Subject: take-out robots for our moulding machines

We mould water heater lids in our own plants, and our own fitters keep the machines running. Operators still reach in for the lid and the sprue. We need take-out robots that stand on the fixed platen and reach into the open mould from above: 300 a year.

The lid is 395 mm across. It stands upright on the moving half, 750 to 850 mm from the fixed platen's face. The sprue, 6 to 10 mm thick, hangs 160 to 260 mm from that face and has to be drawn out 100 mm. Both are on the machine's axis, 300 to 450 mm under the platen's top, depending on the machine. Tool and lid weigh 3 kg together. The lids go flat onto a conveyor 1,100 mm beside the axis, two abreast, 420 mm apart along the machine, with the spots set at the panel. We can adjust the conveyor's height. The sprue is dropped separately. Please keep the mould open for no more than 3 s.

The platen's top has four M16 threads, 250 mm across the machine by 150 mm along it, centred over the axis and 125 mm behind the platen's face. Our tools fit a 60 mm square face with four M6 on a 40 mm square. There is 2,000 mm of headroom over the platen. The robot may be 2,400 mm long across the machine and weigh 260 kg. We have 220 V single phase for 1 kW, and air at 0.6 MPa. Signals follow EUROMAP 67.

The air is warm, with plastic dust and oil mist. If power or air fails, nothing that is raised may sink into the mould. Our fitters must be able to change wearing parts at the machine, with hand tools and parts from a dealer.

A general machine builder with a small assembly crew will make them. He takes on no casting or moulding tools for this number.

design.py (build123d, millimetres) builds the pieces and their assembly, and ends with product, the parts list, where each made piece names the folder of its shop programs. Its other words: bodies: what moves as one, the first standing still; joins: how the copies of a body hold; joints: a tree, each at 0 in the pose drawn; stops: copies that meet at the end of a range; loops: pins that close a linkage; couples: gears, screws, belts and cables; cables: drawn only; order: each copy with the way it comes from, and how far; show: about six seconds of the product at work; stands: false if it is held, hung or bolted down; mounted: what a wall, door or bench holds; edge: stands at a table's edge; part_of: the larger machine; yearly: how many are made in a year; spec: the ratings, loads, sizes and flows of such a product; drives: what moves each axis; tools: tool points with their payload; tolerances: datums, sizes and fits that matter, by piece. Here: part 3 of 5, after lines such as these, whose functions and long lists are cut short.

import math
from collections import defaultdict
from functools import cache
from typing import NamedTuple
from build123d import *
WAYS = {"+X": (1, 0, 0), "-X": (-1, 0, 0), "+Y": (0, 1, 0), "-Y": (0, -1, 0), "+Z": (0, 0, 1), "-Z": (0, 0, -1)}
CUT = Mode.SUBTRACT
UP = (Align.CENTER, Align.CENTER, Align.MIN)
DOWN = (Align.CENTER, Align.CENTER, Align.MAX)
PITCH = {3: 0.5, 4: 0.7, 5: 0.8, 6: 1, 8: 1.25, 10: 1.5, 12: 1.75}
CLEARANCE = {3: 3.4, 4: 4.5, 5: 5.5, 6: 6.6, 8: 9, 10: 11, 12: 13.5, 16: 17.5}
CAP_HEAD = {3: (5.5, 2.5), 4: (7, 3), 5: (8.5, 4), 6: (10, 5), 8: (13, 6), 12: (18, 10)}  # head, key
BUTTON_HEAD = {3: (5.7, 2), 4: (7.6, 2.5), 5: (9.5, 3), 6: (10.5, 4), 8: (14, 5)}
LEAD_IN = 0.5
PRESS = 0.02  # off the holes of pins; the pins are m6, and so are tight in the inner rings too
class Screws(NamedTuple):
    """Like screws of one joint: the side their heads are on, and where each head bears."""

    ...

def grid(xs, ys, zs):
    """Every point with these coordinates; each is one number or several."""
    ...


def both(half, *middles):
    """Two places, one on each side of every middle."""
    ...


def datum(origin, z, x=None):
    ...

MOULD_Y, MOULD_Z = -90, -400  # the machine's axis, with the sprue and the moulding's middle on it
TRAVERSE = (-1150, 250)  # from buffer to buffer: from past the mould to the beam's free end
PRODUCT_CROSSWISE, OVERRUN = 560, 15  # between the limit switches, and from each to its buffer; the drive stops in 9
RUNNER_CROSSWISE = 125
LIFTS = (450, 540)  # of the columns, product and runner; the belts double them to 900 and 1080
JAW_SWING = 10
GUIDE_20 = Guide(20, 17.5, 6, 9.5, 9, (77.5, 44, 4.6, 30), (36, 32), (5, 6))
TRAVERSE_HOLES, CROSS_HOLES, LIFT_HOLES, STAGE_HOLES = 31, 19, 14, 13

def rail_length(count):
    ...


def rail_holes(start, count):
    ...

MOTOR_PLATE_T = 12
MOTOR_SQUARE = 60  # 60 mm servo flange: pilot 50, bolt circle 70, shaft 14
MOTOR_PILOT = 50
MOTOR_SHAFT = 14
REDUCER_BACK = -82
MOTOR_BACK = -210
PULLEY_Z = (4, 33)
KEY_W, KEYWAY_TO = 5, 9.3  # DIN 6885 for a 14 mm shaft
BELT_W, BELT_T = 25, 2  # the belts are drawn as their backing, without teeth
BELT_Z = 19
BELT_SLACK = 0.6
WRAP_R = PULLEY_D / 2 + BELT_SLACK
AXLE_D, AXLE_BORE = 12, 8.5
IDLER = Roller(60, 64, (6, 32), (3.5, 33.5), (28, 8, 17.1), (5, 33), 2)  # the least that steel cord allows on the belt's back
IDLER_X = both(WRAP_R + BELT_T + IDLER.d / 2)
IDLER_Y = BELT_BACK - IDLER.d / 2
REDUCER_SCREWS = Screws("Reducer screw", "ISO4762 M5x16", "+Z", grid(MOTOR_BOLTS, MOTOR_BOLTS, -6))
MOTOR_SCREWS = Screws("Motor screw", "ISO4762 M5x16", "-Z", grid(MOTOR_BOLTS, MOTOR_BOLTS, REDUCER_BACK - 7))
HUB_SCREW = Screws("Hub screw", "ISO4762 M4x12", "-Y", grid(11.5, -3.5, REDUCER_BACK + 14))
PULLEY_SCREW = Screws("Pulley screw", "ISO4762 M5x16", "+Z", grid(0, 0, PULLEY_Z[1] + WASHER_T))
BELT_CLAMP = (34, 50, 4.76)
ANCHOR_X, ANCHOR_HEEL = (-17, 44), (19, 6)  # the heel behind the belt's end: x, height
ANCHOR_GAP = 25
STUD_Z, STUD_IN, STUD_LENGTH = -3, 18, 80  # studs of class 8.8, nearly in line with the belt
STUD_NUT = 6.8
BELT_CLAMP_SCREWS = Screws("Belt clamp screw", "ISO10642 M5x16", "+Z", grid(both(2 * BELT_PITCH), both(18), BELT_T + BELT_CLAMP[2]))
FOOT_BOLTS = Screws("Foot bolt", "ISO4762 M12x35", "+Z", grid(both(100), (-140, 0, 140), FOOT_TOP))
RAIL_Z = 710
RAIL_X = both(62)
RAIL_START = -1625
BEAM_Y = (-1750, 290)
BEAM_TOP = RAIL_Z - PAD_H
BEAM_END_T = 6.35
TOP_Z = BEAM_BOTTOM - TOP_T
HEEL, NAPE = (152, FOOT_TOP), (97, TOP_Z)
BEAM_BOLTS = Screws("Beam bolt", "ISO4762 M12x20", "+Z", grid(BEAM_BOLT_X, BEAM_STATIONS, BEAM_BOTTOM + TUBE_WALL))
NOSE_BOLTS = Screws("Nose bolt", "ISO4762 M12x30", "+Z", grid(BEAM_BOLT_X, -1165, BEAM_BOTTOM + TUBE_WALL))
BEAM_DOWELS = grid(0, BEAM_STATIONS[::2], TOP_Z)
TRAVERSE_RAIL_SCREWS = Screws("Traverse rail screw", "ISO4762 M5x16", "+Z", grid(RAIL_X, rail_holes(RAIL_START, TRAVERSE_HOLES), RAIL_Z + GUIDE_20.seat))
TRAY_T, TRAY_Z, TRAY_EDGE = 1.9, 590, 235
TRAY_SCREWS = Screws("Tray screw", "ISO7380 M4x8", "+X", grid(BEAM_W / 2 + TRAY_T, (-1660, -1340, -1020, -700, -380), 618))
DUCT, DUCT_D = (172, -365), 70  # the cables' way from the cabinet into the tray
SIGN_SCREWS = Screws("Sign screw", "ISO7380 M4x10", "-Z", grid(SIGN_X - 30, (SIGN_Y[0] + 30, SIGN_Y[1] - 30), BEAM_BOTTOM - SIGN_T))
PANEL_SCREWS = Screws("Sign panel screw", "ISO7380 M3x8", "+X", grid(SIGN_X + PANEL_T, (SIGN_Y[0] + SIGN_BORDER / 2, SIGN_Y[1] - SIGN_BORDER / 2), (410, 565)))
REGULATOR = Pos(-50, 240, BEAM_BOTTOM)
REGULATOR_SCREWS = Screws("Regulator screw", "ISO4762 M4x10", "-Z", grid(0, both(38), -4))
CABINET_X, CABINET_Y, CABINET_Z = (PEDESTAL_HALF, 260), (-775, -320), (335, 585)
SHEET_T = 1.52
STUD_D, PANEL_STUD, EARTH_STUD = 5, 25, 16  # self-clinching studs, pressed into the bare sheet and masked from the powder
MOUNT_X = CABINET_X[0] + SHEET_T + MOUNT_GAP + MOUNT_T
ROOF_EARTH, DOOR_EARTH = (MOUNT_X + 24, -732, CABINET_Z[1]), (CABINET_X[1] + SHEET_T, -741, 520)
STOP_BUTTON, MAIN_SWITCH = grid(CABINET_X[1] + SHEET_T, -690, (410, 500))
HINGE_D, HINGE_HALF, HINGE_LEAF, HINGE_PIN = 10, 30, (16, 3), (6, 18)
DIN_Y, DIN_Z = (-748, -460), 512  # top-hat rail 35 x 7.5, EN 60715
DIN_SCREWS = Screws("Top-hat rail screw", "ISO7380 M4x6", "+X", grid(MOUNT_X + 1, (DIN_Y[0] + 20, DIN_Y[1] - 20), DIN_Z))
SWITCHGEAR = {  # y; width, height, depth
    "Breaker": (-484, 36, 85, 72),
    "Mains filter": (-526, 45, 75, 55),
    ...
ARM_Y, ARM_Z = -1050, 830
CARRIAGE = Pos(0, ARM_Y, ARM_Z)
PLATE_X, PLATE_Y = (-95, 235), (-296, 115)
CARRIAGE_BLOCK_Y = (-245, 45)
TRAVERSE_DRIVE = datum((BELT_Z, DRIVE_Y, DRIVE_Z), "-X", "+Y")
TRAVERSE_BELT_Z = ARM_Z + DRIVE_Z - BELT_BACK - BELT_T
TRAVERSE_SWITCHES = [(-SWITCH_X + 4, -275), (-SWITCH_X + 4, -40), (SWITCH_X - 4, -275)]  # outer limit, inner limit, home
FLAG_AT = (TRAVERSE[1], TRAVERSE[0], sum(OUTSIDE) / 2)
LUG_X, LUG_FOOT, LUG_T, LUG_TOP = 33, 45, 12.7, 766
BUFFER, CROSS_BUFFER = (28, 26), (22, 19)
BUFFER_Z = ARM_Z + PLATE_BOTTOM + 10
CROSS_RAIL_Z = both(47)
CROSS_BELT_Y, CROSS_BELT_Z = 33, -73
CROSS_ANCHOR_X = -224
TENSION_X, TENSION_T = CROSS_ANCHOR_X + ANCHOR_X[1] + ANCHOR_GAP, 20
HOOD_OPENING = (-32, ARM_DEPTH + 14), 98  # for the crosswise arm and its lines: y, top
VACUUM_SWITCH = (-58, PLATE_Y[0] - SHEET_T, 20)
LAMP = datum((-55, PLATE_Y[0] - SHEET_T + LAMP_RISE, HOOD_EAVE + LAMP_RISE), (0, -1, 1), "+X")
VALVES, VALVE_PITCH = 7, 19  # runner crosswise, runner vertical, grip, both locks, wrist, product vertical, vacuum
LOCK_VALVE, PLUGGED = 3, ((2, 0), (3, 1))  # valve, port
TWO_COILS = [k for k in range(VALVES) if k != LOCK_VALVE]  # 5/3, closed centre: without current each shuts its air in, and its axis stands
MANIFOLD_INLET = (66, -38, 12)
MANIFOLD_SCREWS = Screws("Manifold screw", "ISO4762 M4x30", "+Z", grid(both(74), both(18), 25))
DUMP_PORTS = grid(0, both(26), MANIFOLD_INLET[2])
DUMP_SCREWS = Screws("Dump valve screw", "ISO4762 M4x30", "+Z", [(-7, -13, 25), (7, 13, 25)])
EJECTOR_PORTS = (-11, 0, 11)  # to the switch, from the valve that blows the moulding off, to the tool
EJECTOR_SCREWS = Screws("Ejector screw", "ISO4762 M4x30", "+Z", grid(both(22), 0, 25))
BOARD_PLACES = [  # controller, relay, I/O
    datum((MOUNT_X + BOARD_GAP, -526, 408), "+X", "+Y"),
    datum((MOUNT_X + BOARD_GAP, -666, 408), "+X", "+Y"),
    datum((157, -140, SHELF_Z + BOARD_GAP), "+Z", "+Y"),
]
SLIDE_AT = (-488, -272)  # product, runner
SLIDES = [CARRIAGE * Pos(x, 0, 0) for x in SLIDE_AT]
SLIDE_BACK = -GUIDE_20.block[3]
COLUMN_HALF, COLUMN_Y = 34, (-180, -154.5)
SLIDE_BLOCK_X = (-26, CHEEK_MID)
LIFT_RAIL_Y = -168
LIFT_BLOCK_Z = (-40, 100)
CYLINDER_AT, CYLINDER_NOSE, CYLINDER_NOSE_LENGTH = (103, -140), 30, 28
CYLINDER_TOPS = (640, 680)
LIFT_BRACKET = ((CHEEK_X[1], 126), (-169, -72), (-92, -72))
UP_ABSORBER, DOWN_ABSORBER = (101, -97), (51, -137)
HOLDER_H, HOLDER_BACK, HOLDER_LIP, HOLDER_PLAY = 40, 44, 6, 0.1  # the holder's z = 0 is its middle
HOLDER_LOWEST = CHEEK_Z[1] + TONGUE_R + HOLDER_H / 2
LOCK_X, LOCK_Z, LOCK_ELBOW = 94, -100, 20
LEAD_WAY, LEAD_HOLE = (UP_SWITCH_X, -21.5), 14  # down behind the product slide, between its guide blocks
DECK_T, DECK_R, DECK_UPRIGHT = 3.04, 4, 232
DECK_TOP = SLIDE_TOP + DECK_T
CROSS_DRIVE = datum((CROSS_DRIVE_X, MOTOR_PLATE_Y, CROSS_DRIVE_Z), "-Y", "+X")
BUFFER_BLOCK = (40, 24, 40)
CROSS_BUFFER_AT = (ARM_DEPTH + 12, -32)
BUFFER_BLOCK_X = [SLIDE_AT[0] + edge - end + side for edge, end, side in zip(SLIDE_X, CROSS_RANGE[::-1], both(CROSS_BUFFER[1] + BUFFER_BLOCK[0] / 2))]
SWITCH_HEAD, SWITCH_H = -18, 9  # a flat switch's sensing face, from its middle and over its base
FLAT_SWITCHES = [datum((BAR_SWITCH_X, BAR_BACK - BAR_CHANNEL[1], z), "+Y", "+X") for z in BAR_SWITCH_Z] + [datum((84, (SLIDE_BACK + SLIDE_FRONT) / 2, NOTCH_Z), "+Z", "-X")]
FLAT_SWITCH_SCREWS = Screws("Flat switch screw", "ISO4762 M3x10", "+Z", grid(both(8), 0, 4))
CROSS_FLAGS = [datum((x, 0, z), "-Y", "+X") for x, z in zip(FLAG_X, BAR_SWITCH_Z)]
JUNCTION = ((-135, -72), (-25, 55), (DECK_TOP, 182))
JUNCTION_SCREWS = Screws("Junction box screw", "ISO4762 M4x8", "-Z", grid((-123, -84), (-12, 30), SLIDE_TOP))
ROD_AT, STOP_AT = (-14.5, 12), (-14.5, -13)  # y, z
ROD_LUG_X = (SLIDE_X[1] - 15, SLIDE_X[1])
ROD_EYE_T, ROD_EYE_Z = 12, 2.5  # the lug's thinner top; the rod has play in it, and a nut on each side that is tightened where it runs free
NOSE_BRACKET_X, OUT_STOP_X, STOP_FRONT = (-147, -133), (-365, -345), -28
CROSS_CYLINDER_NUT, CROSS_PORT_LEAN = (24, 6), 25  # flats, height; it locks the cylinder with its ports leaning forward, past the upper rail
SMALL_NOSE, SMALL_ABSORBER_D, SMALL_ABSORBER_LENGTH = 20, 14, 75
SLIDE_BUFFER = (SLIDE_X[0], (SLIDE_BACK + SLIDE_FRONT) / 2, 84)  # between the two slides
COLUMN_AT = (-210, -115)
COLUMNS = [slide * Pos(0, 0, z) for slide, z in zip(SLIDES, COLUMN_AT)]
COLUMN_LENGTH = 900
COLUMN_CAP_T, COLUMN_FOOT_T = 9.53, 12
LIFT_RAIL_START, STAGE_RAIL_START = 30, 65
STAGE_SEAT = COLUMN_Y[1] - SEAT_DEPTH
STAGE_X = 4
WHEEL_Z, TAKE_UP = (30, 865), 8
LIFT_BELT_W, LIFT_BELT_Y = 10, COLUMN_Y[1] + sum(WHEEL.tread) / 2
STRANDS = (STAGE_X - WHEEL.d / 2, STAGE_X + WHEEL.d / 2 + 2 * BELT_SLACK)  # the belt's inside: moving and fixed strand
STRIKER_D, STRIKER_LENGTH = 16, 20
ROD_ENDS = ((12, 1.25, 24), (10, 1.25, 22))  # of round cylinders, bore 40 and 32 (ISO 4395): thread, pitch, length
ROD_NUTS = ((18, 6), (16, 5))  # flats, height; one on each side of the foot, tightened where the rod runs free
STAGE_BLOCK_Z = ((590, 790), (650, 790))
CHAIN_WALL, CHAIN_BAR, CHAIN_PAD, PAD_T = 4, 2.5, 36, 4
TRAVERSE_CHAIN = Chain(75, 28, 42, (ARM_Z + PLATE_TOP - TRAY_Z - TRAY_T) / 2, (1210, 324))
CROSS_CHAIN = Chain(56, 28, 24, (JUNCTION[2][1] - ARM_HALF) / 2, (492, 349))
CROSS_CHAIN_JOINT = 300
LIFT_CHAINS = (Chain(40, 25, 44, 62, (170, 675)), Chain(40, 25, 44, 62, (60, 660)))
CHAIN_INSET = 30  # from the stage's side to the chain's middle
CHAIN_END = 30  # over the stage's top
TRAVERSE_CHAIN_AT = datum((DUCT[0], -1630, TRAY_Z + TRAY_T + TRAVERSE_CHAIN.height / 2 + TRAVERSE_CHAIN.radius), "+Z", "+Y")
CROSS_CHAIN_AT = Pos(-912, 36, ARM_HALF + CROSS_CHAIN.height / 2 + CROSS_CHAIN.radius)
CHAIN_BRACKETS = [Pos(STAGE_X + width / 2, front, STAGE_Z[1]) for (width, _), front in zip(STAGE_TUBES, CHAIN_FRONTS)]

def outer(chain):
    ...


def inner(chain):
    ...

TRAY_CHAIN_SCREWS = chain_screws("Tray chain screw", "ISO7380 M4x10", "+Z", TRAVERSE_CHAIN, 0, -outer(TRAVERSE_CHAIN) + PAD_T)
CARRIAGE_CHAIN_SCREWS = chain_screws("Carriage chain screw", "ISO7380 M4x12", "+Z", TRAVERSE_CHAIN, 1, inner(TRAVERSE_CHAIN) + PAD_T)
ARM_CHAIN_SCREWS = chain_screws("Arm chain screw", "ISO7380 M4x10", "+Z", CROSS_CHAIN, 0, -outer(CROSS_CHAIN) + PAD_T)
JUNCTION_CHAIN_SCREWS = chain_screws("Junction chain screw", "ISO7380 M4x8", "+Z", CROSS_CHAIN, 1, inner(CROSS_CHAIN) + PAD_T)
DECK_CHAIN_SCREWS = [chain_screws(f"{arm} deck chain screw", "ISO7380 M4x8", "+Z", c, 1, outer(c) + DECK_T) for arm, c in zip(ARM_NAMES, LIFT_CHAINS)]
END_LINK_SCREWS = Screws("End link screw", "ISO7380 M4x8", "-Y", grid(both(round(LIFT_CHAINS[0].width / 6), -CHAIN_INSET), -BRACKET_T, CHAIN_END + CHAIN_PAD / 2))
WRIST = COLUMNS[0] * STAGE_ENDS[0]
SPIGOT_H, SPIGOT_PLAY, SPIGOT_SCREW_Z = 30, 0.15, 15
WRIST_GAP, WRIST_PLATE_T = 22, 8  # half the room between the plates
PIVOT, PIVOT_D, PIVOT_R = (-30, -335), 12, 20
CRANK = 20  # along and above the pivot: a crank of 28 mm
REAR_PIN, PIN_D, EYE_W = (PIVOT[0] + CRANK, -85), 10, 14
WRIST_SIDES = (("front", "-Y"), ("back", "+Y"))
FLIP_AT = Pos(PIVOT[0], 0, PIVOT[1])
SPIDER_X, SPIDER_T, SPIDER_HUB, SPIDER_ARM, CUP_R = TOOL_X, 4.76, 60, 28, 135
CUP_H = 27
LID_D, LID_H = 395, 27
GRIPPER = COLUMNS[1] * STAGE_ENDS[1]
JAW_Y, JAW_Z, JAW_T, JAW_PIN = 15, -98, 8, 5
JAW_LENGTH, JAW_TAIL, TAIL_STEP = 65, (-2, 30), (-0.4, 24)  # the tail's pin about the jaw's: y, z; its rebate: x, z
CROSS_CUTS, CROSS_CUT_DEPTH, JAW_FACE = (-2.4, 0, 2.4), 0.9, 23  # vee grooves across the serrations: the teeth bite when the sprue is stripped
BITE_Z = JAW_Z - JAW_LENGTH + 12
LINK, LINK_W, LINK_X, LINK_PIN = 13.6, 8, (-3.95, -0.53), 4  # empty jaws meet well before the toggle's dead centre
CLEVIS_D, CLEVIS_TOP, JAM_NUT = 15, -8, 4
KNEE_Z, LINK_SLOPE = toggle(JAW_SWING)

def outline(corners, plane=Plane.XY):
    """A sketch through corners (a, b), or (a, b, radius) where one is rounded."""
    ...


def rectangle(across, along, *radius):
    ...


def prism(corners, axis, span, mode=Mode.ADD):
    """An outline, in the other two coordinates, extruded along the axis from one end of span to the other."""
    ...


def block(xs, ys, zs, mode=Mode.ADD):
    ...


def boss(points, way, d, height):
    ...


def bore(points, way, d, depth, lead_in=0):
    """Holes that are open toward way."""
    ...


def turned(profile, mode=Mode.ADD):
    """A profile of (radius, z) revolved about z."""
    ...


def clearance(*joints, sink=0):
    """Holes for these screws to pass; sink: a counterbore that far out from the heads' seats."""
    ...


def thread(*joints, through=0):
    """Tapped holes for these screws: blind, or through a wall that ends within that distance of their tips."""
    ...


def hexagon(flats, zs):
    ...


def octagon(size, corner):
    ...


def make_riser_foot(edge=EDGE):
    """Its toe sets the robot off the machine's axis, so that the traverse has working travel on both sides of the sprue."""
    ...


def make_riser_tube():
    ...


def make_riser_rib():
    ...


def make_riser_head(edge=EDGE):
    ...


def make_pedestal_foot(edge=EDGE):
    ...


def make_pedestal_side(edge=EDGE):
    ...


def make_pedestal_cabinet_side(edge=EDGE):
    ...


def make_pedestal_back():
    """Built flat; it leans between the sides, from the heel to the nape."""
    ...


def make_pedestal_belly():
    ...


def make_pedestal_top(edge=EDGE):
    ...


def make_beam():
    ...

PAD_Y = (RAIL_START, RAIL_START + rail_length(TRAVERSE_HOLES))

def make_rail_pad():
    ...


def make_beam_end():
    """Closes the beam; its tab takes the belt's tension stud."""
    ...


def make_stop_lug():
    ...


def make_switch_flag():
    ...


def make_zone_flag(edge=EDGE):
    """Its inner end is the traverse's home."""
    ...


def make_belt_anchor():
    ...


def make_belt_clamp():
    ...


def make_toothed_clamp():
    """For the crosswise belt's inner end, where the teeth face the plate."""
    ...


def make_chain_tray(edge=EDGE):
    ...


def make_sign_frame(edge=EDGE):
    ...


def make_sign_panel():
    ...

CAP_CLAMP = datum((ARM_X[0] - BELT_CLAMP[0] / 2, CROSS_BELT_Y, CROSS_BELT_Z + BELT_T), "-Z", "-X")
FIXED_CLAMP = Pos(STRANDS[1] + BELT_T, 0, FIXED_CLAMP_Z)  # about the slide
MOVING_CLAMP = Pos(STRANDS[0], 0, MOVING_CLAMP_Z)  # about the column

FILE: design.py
def make_jaw():
    """Built about its pin, as it stands when shut; +y is outward."""
    face, tip, (y, z) = -JAW_Y + 0.1, -JAW_LENGTH, JAW_TAIL
    with BuildPart() as part:
        with BuildSketch(Plane.YZ.offset(-JAW_T / 2)):
            add(outline([
                (5.5, 2, 15), (y + 4.5, z + 4.5, 4), (y - 4.5, z + 4.5, 4), (-4.5, 0), (-4.5, -30, 10),
                (face, tip + JAW_FACE), (face, tip), (face + 8, tip, 2), (5.5, -36, 15),
            ]))
            with Locations(*[(face - 0.6, tip + 3.5 + 4 * k) for k in range(5)]):  # serrations
                Circle(1.7, mode=CUT)
        extrude(amount=JAW_T)
        for x in CROSS_CUTS:
            prism([(x - CROSS_CUT_DEPTH, face), (x + CROSS_CUT_DEPTH, face), (x, face + CROSS_CUT_DEPTH)], "Z", (tip, 0), CUT)
        block((-JAW_T, TAIL_STEP[0]), both(JAW_Y), (TAIL_STEP[1], 2 * z), CUT)
        bore(grid(JAW_T / 2, 0, 0), "+X", JAW_PIN + 0.03, JAW_T, 0.3)
        bore(grid(JAW_T / 2, y, z), "+X", LINK_PIN - PRESS, JAW_T, 0.3)
    return part.part


# ================================================================ bought parts
def socket(key, top, depth):
    with BuildSketch(Plane.XY.offset(top)) as hexagonal:
        RegularPolygon(key / 2, 6, major_radius=False)
    extrude(hexagonal.sketch, -depth, mode=CUT)


@cache
def make_screw(size):
    s = Screws("", size, "+Z", [])
    d, r, c = s.d, s.d / 2, min(0.12 * s.d, 0.6)
    shank = [(0, -s.length), (r - c, -s.length), (r, c - s.length)]
    with BuildPart() as part:
        if size.startswith("ISO4762"):
            head, key = CAP_HEAD[d]
            turned([*shank, (r, 0), (head / 2, 0), (head / 2, 0.9 * d), (0.45 * head, d), (0, d)])
            socket(key, d, 0.55 * d)
        elif size.startswith("ISO7380"):
            head, key = BUTTON_HEAD[d]
            turned([*shank, (r, 0), (head / 2, 0), (head / 2, 0.08 * d), (0.42 * head, 0.3 * d), (0.65 * key, 0.55 * d), (0, 0.55 * d)])
            socket(key, 0.55 * d, 0.35 * d)
        elif size.startswith("ISO10642"):
            turned([*shank, (r, -0.62 * d), (1.12 * d, 0), (0, 0)])
            socket(0.6 * d, 0, 0.4 * d)
        else:
            turned([*shank, (r, 0), (0, 0)])
            if size.startswith("ISO4026"):
                socket(r, 0, d)
    return part.part


@cache
def make_nut(d, flats, height):
    with BuildPart() as part:
        hexagon(flats, (0, height))
        bore(grid(0, 0, 0), "-Z", d, height)
    return part.part


@cache
def make_dowel(d, length):
    r, c = d / 2, d / 10
    with BuildPart() as part:
        turned([(0, 0), (r - c, 0), (r, c), (r, length - c), (r - c, length), (0, length)])
    return part.part


@cache
def make_stud(length):
    r, c = STUD_D / 2, 0.6
    with BuildPart() as part:
        turned([(0, 0), (r, 0), (r, length - c), (r - c, length), (0, length)])
    return part.part


@cache
def make_ring(bore_d, d, height):
    with BuildPart() as part:
        Cylinder(d / 2, height, align=UP)
        Cylinder(bore_d / 2, height, align=UP, mode=CUT)
    return part.part


def bearing_ring(seat, far, width):
    """One ring, chamfered at the diameter that it sits on."""
    c = math.copysign(0.3, far - seat)
    with BuildPart() as part:
        turned([(far / 2, 0), (seat / 2 + c, 0), (seat / 2, 0.3), (seat / 2, width - 0.3), (seat / 2 + c, width), (far / 2, width)])
    return part.part


def make_inner_ring(r):
    return bearing_ring(AXLE_D, r.bearing[2], r.bearing[1])


def make_outer_ring(r):
    return bearing_ring(r.bearing[0], r.bearing[2] + 0.5, r.bearing[1])


@cache
def make_spacer_post(d, flats, height):
    """A hexagonal spacer with a stud below and a thread above."""
    with BuildPart() as part:
        hexagon(flats, (0, height))
        boss(grid(0, 0, 0), "-Z", d, 2 * d)
        bore(grid(0, 0, height), "+Z", d, 2 * d + 1)
    return part.part


def rail_section(g, play=0.0):
    w, h = g.width / 2 + play, g.height
    side = [(w, 0), (w, 0.3 * h), (w - 2, 0.42 * h), (w - 2, 0.6 * h), (w, 0.72 * h), (w, h - 1.5 + play), (w - 1.5, h + play)]
    return side + [(-y, z) for y, z in side[::-1]]


@cache
def make_rail(g, count):
    with BuildPart() as part:
        prism(rail_section(g), "X", (0, rail_length(count)))
        holes = grid(rail_holes(0, count), 0, g.height)
        bore(holes, "+Z", g.hole, g.height)
        bore(holes, "+Z", g.bore, g.height - g.seat)
    return part.part


def block_holes(g):
    return grid(both(g.holes[0] / 2), both(g.holes[1] / 2), g.block[3])


@cache
def make_guide_block(g):
    length, width, under, top = g.block
    with BuildPart() as part:
        block(both(length / 2 - 12), both(width / 2), (under, top))
        block(both(length / 2), both(width / 2 - 0.5), (under, top - 1))  # end caps with their wipers
        prism(rail_section(g, 0.05), "X", both(length), CUT)
        bore(block_holes(g), "+Z", g.thread[0], g.thread[1] + 1)
    return part.part


@cache
def make_reducer_case():
    face = -MOTOR_PLATE_T
    with BuildPart() as part:
        prism(octagon(MOTOR_SQUARE, 2), "Z", (face - 18, face))
        prism(octagon(MOTOR_SQUARE, 2), "Z", (REDUCER_BACK, REDUCER_BACK + 24))
        boss(grid(0, 0, REDUCER_BACK), "+Z", MOTOR_SQUARE - 3, face - REDUCER_BACK)
        boss(grid(0, 0, face), "+Z", MOTOR_PILOT, 3)
        turned([(0, REDUCER_BACK), (25.02, REDUCER_BACK), (25.02, -78), (18, -78), (18, -44), (22.1, -44), (22.1, -25.9), (10.05, -25.9), (10.05, 0), (0, 0)], CUT)
        bore(REDUCER_SCREWS.seats, "+Z", 5, 19)
        bore(MOTOR_SCREWS.seats, "-Z", 5, 19)
        clearance(HUB_SCREW, sink=MOTOR_SQUARE)
    return part.part


@cache
def make_reducer_output():
    """The planet carrier with its keyed shaft."""
    r, end = MOTOR_SHAFT / 2, PULLEY_Z[1] - 2
    with BuildPart() as part:
        turned([(5.5, -43.9), (22, -43.9), (22, -26), (10, -26), (10, PULLEY_Z[0]), (r, PULLEY_Z[0]), (r, end - LEAD_IN), (r - LEAD_IN, end), (0, end), (0, -32), (5.5, -32)])
        block((0, r + 2), both(KEY_W / 2 - 0.01), (PULLEY_Z[0] + 2, end - 2))
        bore(grid(0, 0, end), "+Z", PULLEY_SCREW.d, 14)
    return part.part


@cache
def make_reducer_input():
    """The clamping hub with the sun gear."""
    r = MOTOR_SHAFT / 2
    with BuildPart() as part:
        turned([(r, -76), (16, -76), (16, -46), (5, -46), (5, -33), (0, -33), (0, -51), (r, -51)])
        block((0, 16), both(0.5), (-76, -56), CUT)
        clearance(HUB_SCREW._replace(size="ISO4762 M4x3"), sink=16)
        thread(HUB_SCREW, through=4)
    return part.part


MOTOR_PLUGS = grid(0, MOTOR_SQUARE / 2 + 6, (MOTOR_BACK + 14, MOTOR_BACK + 52))  # encoder, power


@cache
def make_servo_case():
    with BuildPart() as part:
        prism(octagon(MOTOR_SQUARE, 1), "Z", (REDUCER_BACK - 7, REDUCER_BACK))
        prism(octagon(MOTOR_SQUARE, 17), "Z", (MOTOR_BACK + 30, REDUCER_BACK - 7))
        prism(octagon(MOTOR_SQUARE - 1, 16.5), "Z", (MOTOR_BACK, MOTOR_BACK + 30))  # encoder cover
        boss(grid(0, 0, REDUCER_BACK), "+Z", MOTOR_PILOT, 3)
        with Locations(*MOTOR_PLUGS):
            Box(18, 14, 18)
        turned([(0, -175), (7.05, -175), (7.05, -165.1), (15.3, -165.1), (15.3, -99.9), (7.05, -99.9), (7.05, -70), (0, -70)], CUT)
        clearance(MOTOR_SCREWS)
    return part.part


@cache
def make_servo_rotor():
    r = MOTOR_SHAFT / 2
    with BuildPart() as part:
        turned([(0, -174), (r, -174), (r, -165), (15, -165), (15, -100), (r, -100), (r, REDUCER_BACK + 30), (0, REDUCER_BACK + 30)])
    return part.part


def make_belt(length):
    """The straight run of an open belt, along +x; its loop round the pulley travels with the drive and is drawn apart."""
    with BuildPart() as part:
        block((0, length), both(BELT_W / 2), (0, BELT_T))
    return part.part


@cache
def make_belt_loop():
    x, rise = IDLER_X[1], BELT_SLACK
    with BuildPart() as part:
        with BuildSketch(Plane.XY.offset(BELT_Z - BELT_W / 2)):
            with Locations((0, rise)):
                Circle(WRAP_R + BELT_T)
                Circle(WRAP_R, mode=CUT)
                Rectangle(2 * x, x, align=(Align.CENTER, Align.MIN), mode=CUT)
            with Locations(*grid(both(WRAP_R + BELT_T / 2), (IDLER_Y + rise) / 2, 0)):
                Rectangle(BELT_T, IDLER_Y - rise)
            with BuildSketch(mode=Mode.PRIVATE) as bends:
                with Locations(*grid(IDLER_X, IDLER_Y, 0)):
                    Circle(IDLER.d / 2 + BELT_T)
                    Circle(IDLER.d / 2, mode=CUT)
                with Locations((0, IDLER_Y)):
                    Rectangle(2 * x, IDLER.d / 2 - 1, align=(Align.CENTER, Align.MIN), mode=Mode.INTERSECT)
            add(bends.sketch_local)
        extrude(amount=BELT_W)
    return part.part


@cache
def make_lift_belt():
    span, across = WHEEL_Z[1] - WHEEL_Z[0], STRANDS[1] - STRANDS[0]
    with BuildPart() as part:
        with BuildSketch(Plane.XZ.offset(-LIFT_BELT_Y)), Locations((sum(STRANDS) / 2, sum(WHEEL_Z) / 2)):
            SlotCenterToCenter(span, across + 2 * BELT_T, rotation=90)
            SlotCenterToCenter(span, across, rotation=90, mode=CUT)
        extrude(amount=LIFT_BELT_W / 2, both=True)
    return part.part


@cache
def cable_chain(c):
    """Side links with their pins and gaps, a cross bar inside and outside on each link, and open end links."""
    bend = math.pi * c.radius
    total = c.legs[0] + bend + c.legs[1]

    def along(s):
        """A place on the chain's middle line; +y points out of the bend."""
        turn = min(max(s - c.legs[0], 0), bend) / c.radius
        straight = max(c.legs[0] - s, s - c.legs[0] - bend, 0)
        return Location((straight - c.radius * math.sin(turn), -c.radius * math.cos(turn)), 180 - math.degrees(turn))

    count = round((total - 2 * CHAIN_PAD) / c.pitch)
    step = (total - 2 * CHAIN_PAD) / count
    pins = [along(CHAIN_PAD + k * step) for k in range(count + 1)]
    links = [along(CHAIN_PAD + (k + 0.5) * step) for k in range(count)]
    with BuildSketch(Plane.XZ) as side:
        Circle(outer(c))
        Circle(inner(c), mode=CUT)
        Rectangle(outer(c), 2 * outer(c), align=(Align.MIN, Align.CENTER), mode=CUT)
        for leg, z in zip(c.legs, both(c.radius)):
            with Locations((0, z)):
                Rectangle(leg, c.height, align=(Align.MIN, Align.CENTER))
        with Locations(*pins):
            Circle(2.5, mode=CUT)
            with Locations(*grid(0, both(c.height / 2), 0)):
                Rectangle(7, 7, rotation=45, mode=CUT)
    with BuildSketch(Plane.XZ) as bars, Locations(*links), Locations(*grid(0, both(c.height / 2 - CHAIN_BAR / 2 - 0.6), 0)):
        Rectangle(0.42 * step, CHAIN_BAR)
    with BuildPart() as part:
        for y in both(c.width / 2 - CHAIN_WALL / 2):
            extrude(Pos(0, y, 0) * side.sketch, CHAIN_WALL / 2, both=True)
        extrude(bars.sketch, c.width / 2 - 1, both=True)
    return part.part


def end_pad(c, leg, zs, screws, threaded=False):
    """The plate in a chain's end link, which its two screws hold."""
    block((c.legs[leg] - CHAIN_PAD + 6, c.legs[leg]), both(c.width / 2), zs)
    thread(screws, through=2) if threaded else clearance(screws)


# Each chain is drawn stiff, as the part that stays and the part that goes with the slide
def chain_part(c, xs, zs, mode):
    add(cable_chain(c))
    block(xs, both(c.width), zs, mode)


def largest(part):
    return max(part.solids(), key=lambda s: s.volume)


def make_traverse_chain_fixed():
    c = TRAVERSE_CHAIN
    with BuildPart() as part:
        chain_part(c, (-outer(c), c.legs[0]), (-outer(c), -inner(c)), Mode.INTERSECT)
        end_pad(c, 0, (-outer(c), PAD_T - outer(c)), TRAY_CHAIN_SCREWS)
    return largest(part)


def make_traverse_chain_moving():
    c = TRAVERSE_CHAIN
    with BuildPart() as part:
        chain_part(c, (-outer(c), c.legs[0]), (-outer(c), 0.3 - inner(c)), CUT)
        end_pad(c, 1, (inner(c), inner(c) + PAD_T), CARRIAGE_CHAIN_SCREWS)
    return largest(part)


CHAIN_LAP = CROSS_CHAIN.width / 2 - CHAIN_WALL / 2  # where the two parts meet, the side plates of their links lap


def make_cross_chain_fixed():
    c = CROSS_CHAIN
    with BuildPart() as part:
        chain_part(c, (CROSS_CHAIN_JOINT, c.legs[0]), (-outer(c), 0), Mode.INTERSECT)
        for side in (-1, 1):
            block((0, CROSS_CHAIN_JOINT + OVERRUN), (side * CHAIN_LAP, side * c.width), (-outer(c), 0), CUT)
        end_pad(c, 0, (-outer(c), PAD_T - outer(c)), ARM_CHAIN_SCREWS)
    return largest(part)


def make_cross_chain_moving():
    c = CROSS_CHAIN
    with BuildPart() as part:
        chain_part(c, (CROSS_CHAIN_JOINT - 0.3, c.legs[0]), (-outer(c), 0), CUT)
        block((CROSS_CHAIN_JOINT - OVERRUN - 0.3, c.legs[0]), both(CHAIN_LAP + 0.2), (-outer(c), 0), CUT)
        end_pad(c, 1, (inner(c), inner(c) + PAD_T), JUNCTION_CHAIN_SCREWS)
    return largest(part)


def make_lift_chain(arm):
    c = LIFT_CHAINS[arm]
    with BuildPart() as part:
        chain_part(c, (c.legs[0] - CHAIN_PAD - 0.3, c.legs[0] + 1), (-outer(c), 0), CUT)
        end_pad(c, 1, (outer(c) - PAD_T, outer(c)), DECK_CHAIN_SCREWS[arm], True)
    return largest(part)


def make_end_link():
    """The moving end of a column's chain, about the chain bracket's datum."""
    c, zs = LIFT_CHAINS[0], (CHAIN_END, CHAIN_END + CHAIN_PAD)
    with BuildPart() as part:
        block(both(c.width / 2, -CHAIN_INSET), (0, c.height), zs)
        block(both(c.width / 2 - CHAIN_WALL, -CHAIN_INSET), (PAD_T, c.height), zs, CUT)
        thread(END_LINK_SCREWS, through=2)
    return part.part


class AirCylinder(NamedTuple):
    """Datum: the shoulder behind the nose; the rod leaves toward -z."""

    bore: float
    outside: float  # of the end caps
    tube: float
    length: float
    nose: tuple  # thread, length
    rod: float
    piston: float  # where it stands
    reach: float  # to the shoulder of the rod's thread
    end: tuple  # thread, pitch, length


LIFT_FACE = LIFT_BRACKET[2][1]
LIFT_CYLINDERS = [
    AirCylinder(*sizes, top - LIFT_FACE, (CYLINDER_NOSE, CYLINDER_NOSE_LENGTH), rod, top - LIFT_FACE - 60, LIFT_FACE - foot - nut, end)
    for sizes, rod, top, foot, (_, nut), end in zip(((40, 46.5, 42), (32, 38, 36)), (16, 12), CYLINDER_TOPS, COLUMN_AT, ROD_NUTS, ROD_ENDS)
]
CROSS_CYLINDER = AirCylinder(20, 26, 24, 190, (SMALL_NOSE, 20), 8, RUNNER_CROSSWISE + 25, NOSE_BRACKET_X[1] - SLIDE_AT[1] - ROD_LUG_X[1] - JAM_NUT, (8, PITCH[8], 20))
GRIP_CYLINDER = AirCylinder(20, 26, 24, 62, (SMALL_NOSE, 20), 8, 32, SPIGOT_H - CLEVIS_TOP - 6, (8, PITCH[8], 18))
CROSS_PORTS = (10, CROSS_CYLINDER.length - 10)
STOP_TUBE = 200


def barrel(c):
    r, tube, cap = c.outside / 2, c.tube / 2, 0.9 * c.bore
    turned([
        (0, c.length), (r - 2, c.length), (r, c.length - 2), (r, c.length - cap), (tube, c.length - cap), (tube, cap), (r, cap), (r, 0), (c.nose[0] / 2, 0),
        (c.nose[0] / 2, -c.nose[1]), (c.rod / 2 + 0.05, -c.nose[1]), (c.rod / 2 + 0.05, 15), (c.bore / 2, 15), (c.bore / 2, c.length - 15), (0, c.length - 15),
    ])


PORT_WAY = Vector(0.6, -0.8, 0)
PORT_THREAD, PORT_PITCH = 9.73, 0.907  # G1/8, ISO 228
SOCKET_OUT = 16  # from a port to the socket of its speed controller
TIE_Z = (230, 365, 500, 635)
TUBE_OFF = 5.5  # from a barrel to the middle of the tube beside it


def ports(c):
    """The faces of a lift cylinder's lower and upper port."""
    return [Location(Plane(PORT_WAY * (c.outside / 2 + 5) + Vector(0, 0, z), (-PORT_WAY.Y, PORT_WAY.X, 0), PORT_WAY)) for z in (75, c.length - 18)]


def make_lift_barrel(arm):
    """With its stop tube and its two ports."""
    c = LIFT_CYLINDERS[arm]
    r = c.outside / 2
    with BuildPart() as part:
        barrel(c)
        turned([(c.bore / 2, STOP_TUBE - 40), (r + 1, STOP_TUBE - 40), (r + 1, STOP_TUBE), (c.bore / 2, STOP_TUBE)])
        with Locations(*ports(c)):
            Cylinder(7, r + 5 - c.bore / 2, align=DOWN)
            Cylinder(PORT_THREAD / 2, 5, align=DOWN, mode=CUT)
    return part.part


@cache
def make_speed_controller():
    """A banjo throttle: its G1/8 stud points to -z, its socket to -y."""
    with BuildPart() as part:
        turned([(0, -4.5), (PORT_THREAD / 2, -4.5), (PORT_THREAD / 2, 0), (5.5, 0), (5.5, SOCKET_OUT + 6), (0, SOCKET_OUT + 6)])
        boss(grid(0, -16, SOCKET_OUT), "+Y", 15, 34)
        boss(grid(0, 16, SOCKET_OUT), "+Y", 12, 34)
    return part.part


def make_cable_tie():
    r = LIFT_CYLINDERS[1].tube / 2
    with BuildPart() as part:
        with BuildSketch():
            Circle(r + 1.5)
            with Locations(PORT_WAY * (r + 1 + TUBE_OFF)):
                Circle(7)
                Circle(4.3, mode=CUT)
            Circle(r, mode=CUT)
        extrude(amount=9)
    return part.part


def make_cross_barrel():
    with BuildPart() as part:
        barrel(CROSS_CYLINDER)
        boss(grid(0, 10, CROSS_PORTS), "+Y", 11, 11)  # push-in fittings
    return part.part


def make_grip_barrel():
    with BuildPart() as part:
        barrel(GRIP_CYLINDER)
        boss(grid(0, 0, GRIP_CYLINDER.length), "+Z", 9, 10)  # push-in fitting
    return part.part


def make_piston_rod(c):
    r, end, piston = c.rod / 2, c.end[0] / 2, c.bore / 2 - 0.05
    shoulder = [(end, -c.reach), (r, -c.reach)] if r > end else []
    with BuildPart() as part:
        turned([(0, -c.reach - c.end[2]), (end, -c.reach - c.end[2]), *shoulder, (r, c.piston), (piston, c.piston), (piston, c.piston + 14), (0, c.piston + 14)])
    return part.part


FLIP_SPAN = REAR_PIN[1] - PIVOT[1] - CRANK
FLIP_CYLINDER_Z = (-160, -14)  # about the rear pin
FLIP_PORTS = ((0, -42, -121), (-31, 0, -35))  # the mouths of the lower and the upper fitting
FLIP_SWITCHES = (-110, -60)


def make_flip_barrel():
    low, high = FLIP_CYLINDER_Z
    with BuildPart() as part:
        turned([(0, high), (17, high), (19, high - 2), (19, high - 32), (17.5, high - 32), (17.5, low + 36), (19, low + 36), (19, low), (6.05, low), (6.05, low + 20), (16, low + 20), (16, high - 20), (0, high - 20)])
        prism([(-11, high), (11, high), (11, 11, 10.5), (-11, 11, 10.5)], "Y", both(EYE_W / 2))
        bore(grid(0, EYE_W / 2, 0), "+Y", PIN_D + 0.02, EYE_W)
        boss(grid(0, -17, FLIP_PORTS[0][2] - 14), "-Y", 12, 32)  # an elbow in the plate's window
        boss([FLIP_PORTS[0]], "-Z", 11, 14)
        boss([FLIP_PORTS[1]], "+X", 12, 14)
        for z in FLIP_SWITCHES:  # reed switches on their bands
            turned([(17, z - 4), (18.3, z - 4), (18.3, z + 4), (17, z + 4)])
        block((-24, -17), both(4), both(10, FLIP_SWITCHES[0]))
        block((17, 24), both(4), both(10, FLIP_SWITCHES[1]))
    return part.part


def make_flip_rod():
    with BuildPart() as part:
        turned([(0, 10 - FLIP_SPAN), (7, 10 - FLIP_SPAN), (7, 36 - FLIP_SPAN), (6, 36 - FLIP_SPAN), (6, -85), (15.95, -85), (15.95, -70), (0, -70)])
        boss(grid(0, -EYE_W / 2, -FLIP_SPAN), "+Y", 22, EYE_W)
        bore(grid(0, EYE_W / 2, -FLIP_SPAN), "+Y", PIN_D + 0.05, EYE_W)
    return part.part


def make_lock_barrel():
    """A screw-in pin cylinder; its spring drives the pin out when the air fails. z = 0 is the slide's back."""
    with BuildPart() as part:
        turned([(4.05, 14), (8, 14), (8, 0), (4.05, 0)])
        hexagon(19, (-22, 0))
        boss(grid(8, 0, -15), "+X", 10, LOCK_ELBOW - 3)  # push-in elbow
        boss(grid(LOCK_ELBOW, 0, -15), "+Z", 9, 12)
        bore(grid(0, 0, 0), "+Z", 8.1, 16)
    return part.part


def make_lock_pin():
    with BuildPart() as part:
        turned([(0, -15), (4, -15), (4, 16), (3.5, 16.5), (0, 16.5)])
    return part.part


@cache
def make_absorber(d, length):
    """The striking face is z = 0; drawn pressed home."""
    tip, tail = 0.4 * d, 0.35 * d
    with BuildPart() as part:
        turned([(0, 0), (tip, 0), (tip, -8), (d / 2, -8), (d / 2, 6 - length), (tail, 6 - length), (tail, -length), (0, -length)])
    return part.part


@cache
def make_buffer(d, height):
    """A barrel of elastomer that folds to half its height."""
    r, waist = d / 2, d / 2 - 1.5
    with BuildPart() as part:
        turned([(0, -10), (3, -10), (3, 0), (waist, 0), (r, height / 2, height), (waist, height), (d / 4, height), (d / 4, 4), (0, 4)])
    return part.part


@cache
def make_proximity_switch(d, reach):
    """With its lock nut on z = 0; it looks toward -z."""
    with BuildPart() as part:
        turned([(0, -reach), (d / 2, -reach), (d / 2, 18), (d / 2 - 1.5, 18), (d / 2 - 1.5, 26), (0, 26)])
        hexagon(d + 5, (0, 4))
    return part.part


def make_flat_switch():
    with BuildPart() as part:
        block(both(13), both(5), (0, 4))
        block(both(5, SWITCH_HEAD), both(5), (0, SWITCH_H))
        clearance(FLAT_SWITCH_SCREWS)
    return part.part


JUNCTION_INLET = (JUNCTION[0][1] - 28, JUNCTION[1][0], 143)
TERMINALS = (both(8, JUNCTION_INLET[0]), (0, 50), (DECK_TOP + 4, 152))


def make_junction_box():
    xs, ys, zs = JUNCTION
    with BuildPart() as part:
        prism(rectangle(xs, ys, 5), "Z", zs)
        block((xs[0] + 4, xs[1] - 4), (ys[0] + 3, ys[1] - 3), (zs[0] + 5, zs[1] - 5), CUT)
        bore([JUNCTION_INLET], "-Y", 24, 3)
        bore(grid(xs[1], 40, JUNCTION_INLET[2]), "+X", 20, 4)
        block(*TERMINALS)
        thread(JUNCTION_SCREWS, through=1)
        with Locations(Pos(-SLIDE_AT[0], 0, 0) * CROSS_CHAIN_AT):
            thread(JUNCTION_CHAIN_SCREWS, through=2)
    return part.part


def make_grommet():
    with BuildPart() as part:
        turned([(5, -5), (14, -5), (14, -3), (12, -3), (12, 0), (15, 0), (15, 3, 2), (5, 3)])
    return part.part


def make_deck_grommet():
    r = LEAD_HOLE / 2
    with BuildPart() as part:
        turned([(r - 1.5, -2), (r + 1, -2), (r + 1, 0), (r, 0), (r, DECK_T), (r + 2, DECK_T), (r + 2, DECK_T + 2), (r - 1.5, DECK_T + 2)])
    return part.part


ENCODER_X, POWER_X = (BELT_Z - z for _, _, z in MOTOR_PLUGS)
DUCT_WAYS = {  # x, y and diameter of each cable
    "bus": (195, -366, 6), "traverse motor": (POWER_X, -358, 7), "traverse encoder": (186, -374, 6), "crosswise motor": (168, -350, 7), "crosswise encoder": (160, -342, 6),
}


def make_duct_grommet():
    """Its membrane closes the cabinet's roof round the cables."""
    r, low, high = DUCT_D / 2, CABINET_Z[1] - SHEET_T, TRAY_Z + TRAY_T
    with BuildPart() as part:
        turned([(0, low - 2), (r + 3, low - 2), (r + 3, low), (r, low), (r, high), (r + 3, high), (r + 3, high + 2), (r - 4, high + 2), (r - 4, low), (0, low)])
        for x, y, d in DUCT_WAYS.values():
            bore(grid(x - DUCT[0], y - DUCT[1], low), "+Z", d, 2)
    return part.part


def make_edge_trim():
    (front, back), top = HOOD_OPENING
    xs = (PLATE_X[0] - SHEET_T, PLATE_X[0])
    with BuildPart() as part:
        prism(rectangle((xs[0] - 2, xs[1] + 2), (top - 2, top + 7), 1.5), "Y", (front + 5, back - 5))
        block((xs[0] + 0.1, xs[1] - 0.1), (front, back), (top, top + 7), CUT)
    return part.part


def make_regulator():
    with BuildPart() as part:
        prism(rectangle(both(27), both(46), 4), "Z", (-4, 0))
        prism(rectangle(both(27), both(27), 5), "Z", (-85, -4))
        turned([(0, -85), (28, -85), (28, -140, 8), (6, -140), (6, -150), (0, -150)])  # bowl and drain
        boss(grid(0, -42, -72), "+Y", 18, 88)  # inlet, and outlet with its elbow
        boss(grid(0, 37, -72), "+X", 16, 20)
        boss(grid(27, 0, -45), "+X", 40, 16)  # gauge
        clearance(REGULATOR_SCREWS)
    return part.part


VALVE_X = [(k - (VALVES - 1) / 2) * VALVE_PITCH for k in range(VALVES)]
VALVE_PORTS = both(10)


def make_manifold():
    with BuildPart() as part:
        block(both(80), both(28), (0, 25))
        with Locations(*grid(VALVE_X, 0, 25)):
            Box(VALVE_PITCH - 1, 70, 27, align=UP)
        with Locations(*grid(VALVE_X, -44, 27), *grid([VALVE_X[k] for k in TWO_COILS], 44, 27)):  # coils
            Box(VALVE_PITCH - 2, 18, 34, align=UP)
        for k, x in enumerate(VALVE_X):
            for port, y in enumerate(VALVE_PORTS):
                boss(grid(x, y, 52), "+Z", 12, 3 if (k, port) in PLUGGED else 10)
        block(both(4.5, VALVE_X[LOCK_VALVE]), both(9, VALVE_PORTS[0]), (62, 74))  # a Y-piece, so that both locks open together
        boss(grid(-50, 28, 12), "+Y", 16, 18)  # pressure switch
        boss([MANIFOLD_INLET], "+Y", 16, 10)
        clearance(MANIFOLD_SCREWS)
    return part.part


def make_dump_valve():
    """Without current it shuts the supply off and vents the manifold."""
    with BuildPart() as part:
        block(both(12), both(18), (0, 25))
        block(both(10), both(8), (25, 55))  # coil
        boss(DUMP_PORTS[:1], "+Y", 16, math.dist(*DUMP_PORTS))
        boss(grid(-12, 0, 12), "-X", 14, 12)  # silencer
        clearance(DUMP_SCREWS)
    return part.part


def make_ejector():
    with BuildPart() as part:
        block(both(32), both(10), (0, 25))
        boss(grid(-32, 0, 13), "-X", 13, 10)
        boss(grid(32, 0, 13), "+X", 16, 34)  # silencer
        boss(grid(EJECTOR_PORTS, 0, 25), "+Z", 10, 10)
        clearance(EJECTOR_SCREWS)
    return part.part


SOCKET_X, SOCKETS = 140, {"control": 60, "encoder": 20, "motor": -20, "mains": -60}


@cache
def make_amplifier():
    with BuildPart() as part:
        block((0, 3), both(20), both(97))
        block((3, 130), both(20), both(84))
        for z in SOCKETS.values():
            block((130, SOCKET_X), both(8), both(15, z))
        bore(grid(3, 0, both(91)), "+X", CLEARANCE[4], 3)
    return part.part


def make_din_rail():
    with BuildPart() as part:
        half = [(0, 13.5), (6.5, 13.5), (6.5, 17.5), (7.5, 17.5), (7.5, 12.5), (1, 12.5)]
        prism([(MOUNT_X + x, DIN_Z + z) for x, z in half + [(x, -z) for x, z in half[::-1]]], "Y", DIN_Y)
        clearance(DIN_SCREWS)
    return part.part


def make_switchgear(name):
    """A device that clips on the top-hat rail."""
    _, width, height, depth = SWITCHGEAR[name]
    with BuildPart() as part:
        block((3, depth - 14), both(width / 2), both(height / 2))
        block((depth - 14, depth), both(width / 2), both(22))
        block((3, 6.5), both(width), both(15), CUT)
        block((6.5, 7.5), both(width), both(17.5), CUT)
    return part.part


def make_gland():
    with BuildPart() as part:
        turned([(0, -8), (8, -8), (8, 0), (7.6, 0), (7.6, 6), (10.6, 6), (10.6, 19), (7.6, 25), (0, 25)])
        hexagon(19, (0, 3.5))
        bore(grid(0, 0, 25), "+Z", 10, 33)
    return part.part


PANEL_THREAD = (22, 1, 16)


def panel_neck():
    boss(grid(0, 0, 0), "-Z", PANEL_THREAD[0], PANEL_THREAD[2])
    boss(grid(0, 0, 0), "-Z", 18, PANEL_THREAD[2] + 12)


def make_stop_button():
    with BuildPart() as part:
        turned([(0, 0), (15, 0), (15, 10), (9, 10), (9, 18), (20, 18), (20, 30, 8), (0, 30)])
        panel_neck()
    return part.part


def make_main_switch():
    with BuildPart() as part:
        prism(rectangle(both(24), both(24), 4), "Z", (0, 6))
        turned([(0, 6), (20, 6), (20, 14, 2), (0, 14)])
        prism(rectangle(both(19), both(5), 3), "Z", (14, 30))  # handle
        panel_neck()
    return part.part


def make_hinge_pin():
    """The lower half of a weld-on hinge, with its leaf on the cabinet's end."""
    (width, t), r = HINGE_LEAF, HINGE_D / 2
    with BuildPart() as part:
        turned([(0, -HINGE_HALF), (r, -HINGE_HALF), (r, 0), (HINGE_PIN[0] / 2, 0), (HINGE_PIN[0] / 2, HINGE_PIN[1], 2), (0, HINGE_PIN[1])])
        block((-width - r, -2), (r - t, r), (-HINGE_HALF, 0))
    return part.part


def make_hinge_socket():
    """The upper half, with its leaf on the door."""
    (width, t), r = HINGE_LEAF, HINGE_D / 2
    with BuildPart() as part:
        turned([(0, 0), (r, 0), (r, HINGE_HALF), (0, HINGE_HALF)])
        block((0, t), (0, width + r), (0, HINGE_HALF))
        bore(grid(0, 0, 0), "-Z", HINGE_PIN[0] + 0.1, HINGE_PIN[1] + 1)
    return part.part


def make_lamp():
    with BuildPart() as part:
        turned([(0, 0), (15, 0), (15, 6), (13, 6), (13, 18, 7), (0, 18)])
        panel_neck()
    return part.part


def make_vacuum_switch():
    with BuildPart() as part:
        prism(rectangle(both(20), both(20), 3), "Z", (0, 6))
        block(both(14), both(11), (4, 6), CUT)  # display
        panel_neck()
    return part.part


@cache
def make_suction_cup():
    """A bellows cup on a sprung stem, with its collar under z = 0."""
    with BuildPart() as part:
        turned([(1.5, 34), (3.5, 34), (3.5, 16), (5, 16), (5, 0), (8, 0), (8, -4), (4, -4), (4, -11), (9, -11), (17, -16), (10, -20), (20, -CUP_H), (17, -CUP_H), (1.5, -21)])
    return part.part


def make_splitter():
    with BuildPart() as part:
        turned([(0, -6), (3, -6), (3, 0), (11, 0), (11, 18), (5.5, 18), (5.5, 28), (0, 28)])
        for way in ("+Y", "-Y"):
            boss(grid(both(5), WAYS[way][1] * 5, 10), way, 9, 14)
    return part.part


def make_moulding():
    """The lid that the cups hold."""
    r = LID_D / 2
    with BuildPart() as part:
        turned([(0, 0), (r, 0, 14), (r, -LID_H), (r - 2.5, -LID_H), (r - 2.5, -2.5, 11.5), (0, -2.5)])
    return part.part


# ================================================================ places
HERE = Location()

DRIVES = [CARRIAGE * TRAVERSE_DRIVE, SLIDES[0] * CROSS_DRIVE]
SERVOS = [DRIVES[0] * Rot(0, 0, 180), DRIVES[1]]  # plugs upward
IDLERS = [drive * Pos(x, IDLER_Y, 0) for drive in DRIVES for x in IDLER_X]
WHEELS = [column * datum((STAGE_X, COLUMN_Y[1], z), "+Y") for column in COLUMNS for z in WHEEL_Z]
ANCHOR_Y = (BEAM_Y[0] + ANCHOR_GAP + ANCHOR_X[1], BEAM_Y[1] - ANCHOR_GAP - ANCHOR_X[1])
ANCHORS = [datum((0, y, TRAVERSE_BELT_Z), "+Z", way) for y, way in zip(ANCHOR_Y, ("-Y", "+Y"))] + [CARRIAGE * Pos(CROSS_ANCHOR_X, CROSS_BELT_Y, CROSS_BELT_Z)]
BELT_CLAMPS = ANCHORS + [CARRIAGE * CAP_CLAMP]
BELT_TAIL = BELT_CLAMP[0] / 2
CROSS_BELT_X = (CAP_CLAMP.position.X - BELT_TAIL, CROSS_ANCHOR_X + BELT_TAIL)
STUD_START = ANCHOR_X[1] - STUD_IN
STUD_NUTS = [anchor * datum((ANCHOR_X[1] + ANCHOR_GAP + t + k * STUD_NUT, 0, STUD_Z), "+X") for anchor, t in zip(ANCHORS, (BEAM_END_T, BEAM_END_T, TENSION_T)) for k in (0, 1)]
LUG_FACES = (ARM_Y + PLATE_Y[0] - TRAVERSE[1] - BUFFER[1], ARM_Y + PLATE_Y[1] - TRAVERSE[0] + BUFFER[1])
BUFFERS = [datum((LUG_X, y, BUFFER_Z), way) for y, way in zip(LUG_FACES, ("+Y", "-Y"))] + [SLIDES[1] * datum(SLIDE_BUFFER, "-X")]
CROSS_BUFFERS = [CARRIAGE * datum((x + WAYS[way][0] * BUFFER_BLOCK[0] / 2, *CROSS_BUFFER_AT), way) for x, way in zip(BUFFER_BLOCK_X, ("+X", "-X"))]
BUFFER_BLOCKS = [CARRIAGE * Pos(x, 0, 0) for x in BUFFER_BLOCK_X]
GUIDE_BLOCKS_20 = [CARRIAGE * datum(p, "+Z", "+Y") for p in grid(RAIL_X, CARRIAGE_BLOCK_Y, RAIL_Z - ARM_Z)] + [
    slide * datum(p, "-Y", "+X") for slide in SLIDES for p in grid(SLIDE_BLOCK_X, 0, CROSS_RAIL_Z)
]
LIFT_BLOCKS = [slide * datum((COLUMN_HALF, LIFT_RAIL_Y, z), "+X", "+Z") for slide in SLIDES for z in LIFT_BLOCK_Z]
STAGE_BLOCKS = [column * datum((STAGE_X, STAGE_SEAT, z), "+Y", "+Z") for column, zs in zip(COLUMNS, STAGE_BLOCK_Z) for z in zs]
LIFT_RAILS = [column * datum((COLUMN_HALF, LIFT_RAIL_Y, LIFT_RAIL_START), "+X", "+Z") for column in COLUMNS]
STAGE_RAILS = [column * datum((STAGE_X, STAGE_SEAT, STAGE_RAIL_START), "+Y", "+Z") for column in COLUMNS]
STRAND_CLAMPS = [place for slide, column in zip(SLIDES, COLUMNS) for place in (slide * FIXED_CLAMP, column * MOVING_CLAMP)]
LIFT_CYLINDER_AT = [slide * Pos(*CYLINDER_AT, LIFT_FACE) for slide in SLIDES]
PORTS = [place * port for place, c in zip(LIFT_CYLINDER_AT, LIFT_CYLINDERS) for port in ports(c)]
TOOL = WRIST * FLIP_AT
# The lower stops stand where the flipped tool's middle and the jaws' teeth come down to the machine's axis.
PICKS = ((TOOL.position.Z - SPIDER_X - MOULD_Z) / 2, (GRIPPER.position.Z + BITE_Z - MOULD_Z) / 2)
HOLDERS = [slide * Pos(0, 0, HOLDER_LOWEST + lift - pick) for slide, lift, pick in zip(SLIDES, LIFTS, PICKS)]
STRIKERS = [column * Pos(*DOWN_ABSORBER, COLUMN_LENGTH - STRIKER_LENGTH) for column in COLUMNS]
LIFT_ABSORBERS = [place for column, striker, pick in zip(COLUMNS, STRIKERS, PICKS) for place in (column * datum((*UP_ABSORBER, 0), "-Z"), striker * Pos(0, 0, -pick))]
ABSORBER_NUTS = [place for slide, holder in zip(SLIDES, HOLDERS) for place in (slide * Pos(*UP_ABSORBER, LIFT_FACE), holder * Pos(*DOWN_ABSORBER, HOLDER_H / 2))]
ROD_NUTS_AT = [[column * datum((*CYLINDER_AT, z), way, "+Y") for z, way in ((0, "+Z"), (-COLUMN_FOOT_T, "-Z"))] for column in COLUMNS]
RUNNER_STOPS = (SLIDE_AT[1] + ROD_LUG_X[1], SLIDE_AT[1] + ROD_LUG_X[0] - RUNNER_CROSSWISE)
CROSS_CYLINDER_AT = CARRIAGE * datum((NOSE_BRACKET_X[1], *ROD_AT), "+X", "+Y") * Rot(0, 0, CROSS_PORT_LEAN)
JAM_NUTS = [SLIDES[1] * datum((ROD_LUG_X[1], *ROD_AT), "+X"), GRIPPER * Pos(0, 0, CLEVIS_TOP), SLIDES[1] * datum((ROD_LUG_X[1] - ROD_EYE_T, *ROD_AT), "-X")]
LOCKS = [slide * datum((LOCK_X, SLIDE_BACK, LOCK_Z), "-Y", "+X") for slide in SLIDES]
CHAIN_BRACKET_AT = [column * place for column, place in zip(COLUMNS, CHAIN_BRACKETS)]
FLIP_CYLINDER_AT = WRIST * Pos(REAR_PIN[0], 0, REAR_PIN[1])
PIVOT_BEARINGS = [TOOL * datum((0, WAYS[way][1] * WRIST_GAP, 0), way) for _, way in WRIST_SIDES]
JAWS = [GRIPPER * Rot(0, 0, turn) * Pos(0, JAW_Y, JAW_Z) * Rot(JAW_SWING, 0, 0) for turn in (0, 180)]
KNEES = [GRIPPER * Rot(0, 0, turn) * Pos(0, 0, KNEE_Z) for turn in (0, 180)]
EARTH_STUDS = [datum(ROOF_EARTH, "-Z"), datum(DOOR_EARTH, "-X")]
CROSS_SWITCHES = [SLIDES[0] * place for place in FLAT_SWITCHES]
CROSS_FLAGS_AT = [CARRIAGE * place for place in CROSS_FLAGS]
FLAGS = [Pos(x, ARM_Y + y - at, BEAM_TOP) for (x, y), at in zip(TRAVERSE_SWITCHES, FLAG_AT)]
PANEL_DEVICES = [datum(STOP_BUTTON, "+X"), CARRIAGE * LAMP, CARRIAGE * datum(VACUUM_SWITCH, "-Y", "+X"), datum(MAIN_SWITCH, "+X", "+Y")]
BOARDS = [*BOARD_PLACES[:2], CARRIAGE * BOARD_PLACES[2]]
LEAN = math.degrees(math.atan2(NAPE[1] - HEEL[1], NAPE[0] - HEEL[0]))


def copies(piece, places):
    return [place * piece for place in places]


def screws(s, *places):
    return [place * datum(seat, s.way) * make_screw(s.size) for place in places or [HERE] for seat in s.seats]


def stacked(places, r):
    """The places of the two bearings in each roller."""
    return [place * Pos(0, 0, z) for place in places for z in (r.stack[0], r.stack[1] - r.bearing[1])]


if __name__ == "__main__":
    assembly = Compound(children=[
        HERE * make_riser_foot(),  # Riser foot-1
        HERE * make_riser_tube(),  # Riser tube-1
        *copies(make_riser_rib(), [HERE, Rot(0, 0, 180)]),  # Riser rib
        HERE * make_riser_head(),  # Riser head-1
        HERE * make_pedestal_foot(),  # Pedestal foot-1
        HERE * make_pedestal_side(),  # Pedestal side-1
        HERE * make_pedestal_cabinet_side(),  # Pedestal cabinet side-1
        Pos(0, *HEEL) * Rot(LEAN, 0, 0) * make_pedestal_back(),  # Pedestal back-1
        HERE * make_pedestal_belly(),  # Pedestal belly-1
        HERE * make_pedestal_top(),  # Pedestal top-1
        *screws(FOOT_BOLTS),  # Foot bolt
        HERE * make_beam(),  # Beam-1
        *copies(make_rail_pad(), [Pos(RAIL_X[0], sum(PAD_Y), 0) * Rot(0, 0, 180), Pos(RAIL_X[1], 0, 0)]),  # Rail pad
        *copies(make_beam_end(), [Pos(0, y, 0) for y in (BEAM_Y[0] - BEAM_END_T, BEAM_Y[1])]),  # Beam end
        *copies(make_stop_lug(), [Pos(LUG_X, y, 0) * Rot(0, 0, turn) for y, turn in zip(LUG_FACES, (180, 0))]),  # Stop lug
        *copies(make_switch_flag(), FLAGS[:2]),  # Switch flag
        FLAGS[2] * make_zone_flag(),  # Zone flag-1
        *copies(make_dowel(10, 24), [Pos(*p) for p in BEAM_DOWELS]),  # Beam dowel
        *screws(BEAM_BOLTS),  # Beam bolt
        *screws(NOSE_BOLTS),  # Nose bolt
        *copies(make_nut(12, 18, 10.8), [datum((x, y, TOP_Z), "-Z") for x, y, _ in NOSE_BOLTS.seats]),  # Nose nut
        *copies(make_rail(GUIDE_20, TRAVERSE_HOLES), [datum((x, RAIL_START, RAIL_Z), "+Z", "+Y") for x in RAIL_X]),  # Traverse rail
        *screws(TRAVERSE_RAIL_SCREWS),  # Traverse rail screw
        *copies(make_guide_block(GUIDE_20), GUIDE_BLOCKS_20),  # Guide block 20
        *copies(make_buffer(*BUFFER), BUFFERS),  # Rubber buffer
        *copies(make_buffer(*CROSS_BUFFER), CROSS_BUFFERS),  # Cross buffer
        *copies(make_belt_anchor(), ANCHORS),  # Belt anchor
        *copies(make_belt_clamp(), BELT_CLAMPS[:2] + BELT_CLAMPS[3:]),  # Belt clamp
        BELT_CLAMPS[2] * make_toothed_clamp(),  # Toothed clamp-1
        *screws(BELT_CLAMP_SCREWS, *BELT_CLAMPS),  # Belt clamp screw
        *copies(make_screw(f"ROD M8x{STUD_LENGTH}"), [anchor * datum((STUD_START + STUD_LENGTH, 0, STUD_Z), "+X") for anchor in ANCHORS]),  # Tension stud
        *copies(make_nut(8, 13, STUD_NUT), STUD_NUTS),  # Tension nut
        datum((0, ANCHOR_Y[0] - BELT_TAIL, TRAVERSE_BELT_Z), "+Z", "+Y") * make_belt(ANCHOR_Y[1] - ANCHOR_Y[0] + 2 * BELT_TAIL),  # Traverse belt-1
        HERE * make_chain_tray(),  # Chain tray-1
        *screws(TRAY_SCREWS),  # Tray screw
        TRAVERSE_CHAIN_AT * make_traverse_chain_fixed(),  # Traverse chain lower run-1
        *screws(TRAY_CHAIN_SCREWS, TRAVERSE_CHAIN_AT),  # Tray chain screw
        *copies(make_nut(4, 7, 3.2), [TRAVERSE_CHAIN_AT * datum((x, y, z - PAD_T - TRAY_T), "-Z") for x, y, z in TRAY_CHAIN_SCREWS.seats]),  # Tray chain nut
        HERE * make_sign_frame(),  # Sign frame-1
        HERE * make_sign_panel(),  # Sign panel-1
        *screws(SIGN_SCREWS),  # Sign screw
        *screws(PANEL_SCREWS),  # Sign panel screw
        REGULATOR * make_regulator(),  # Filter regulator-1
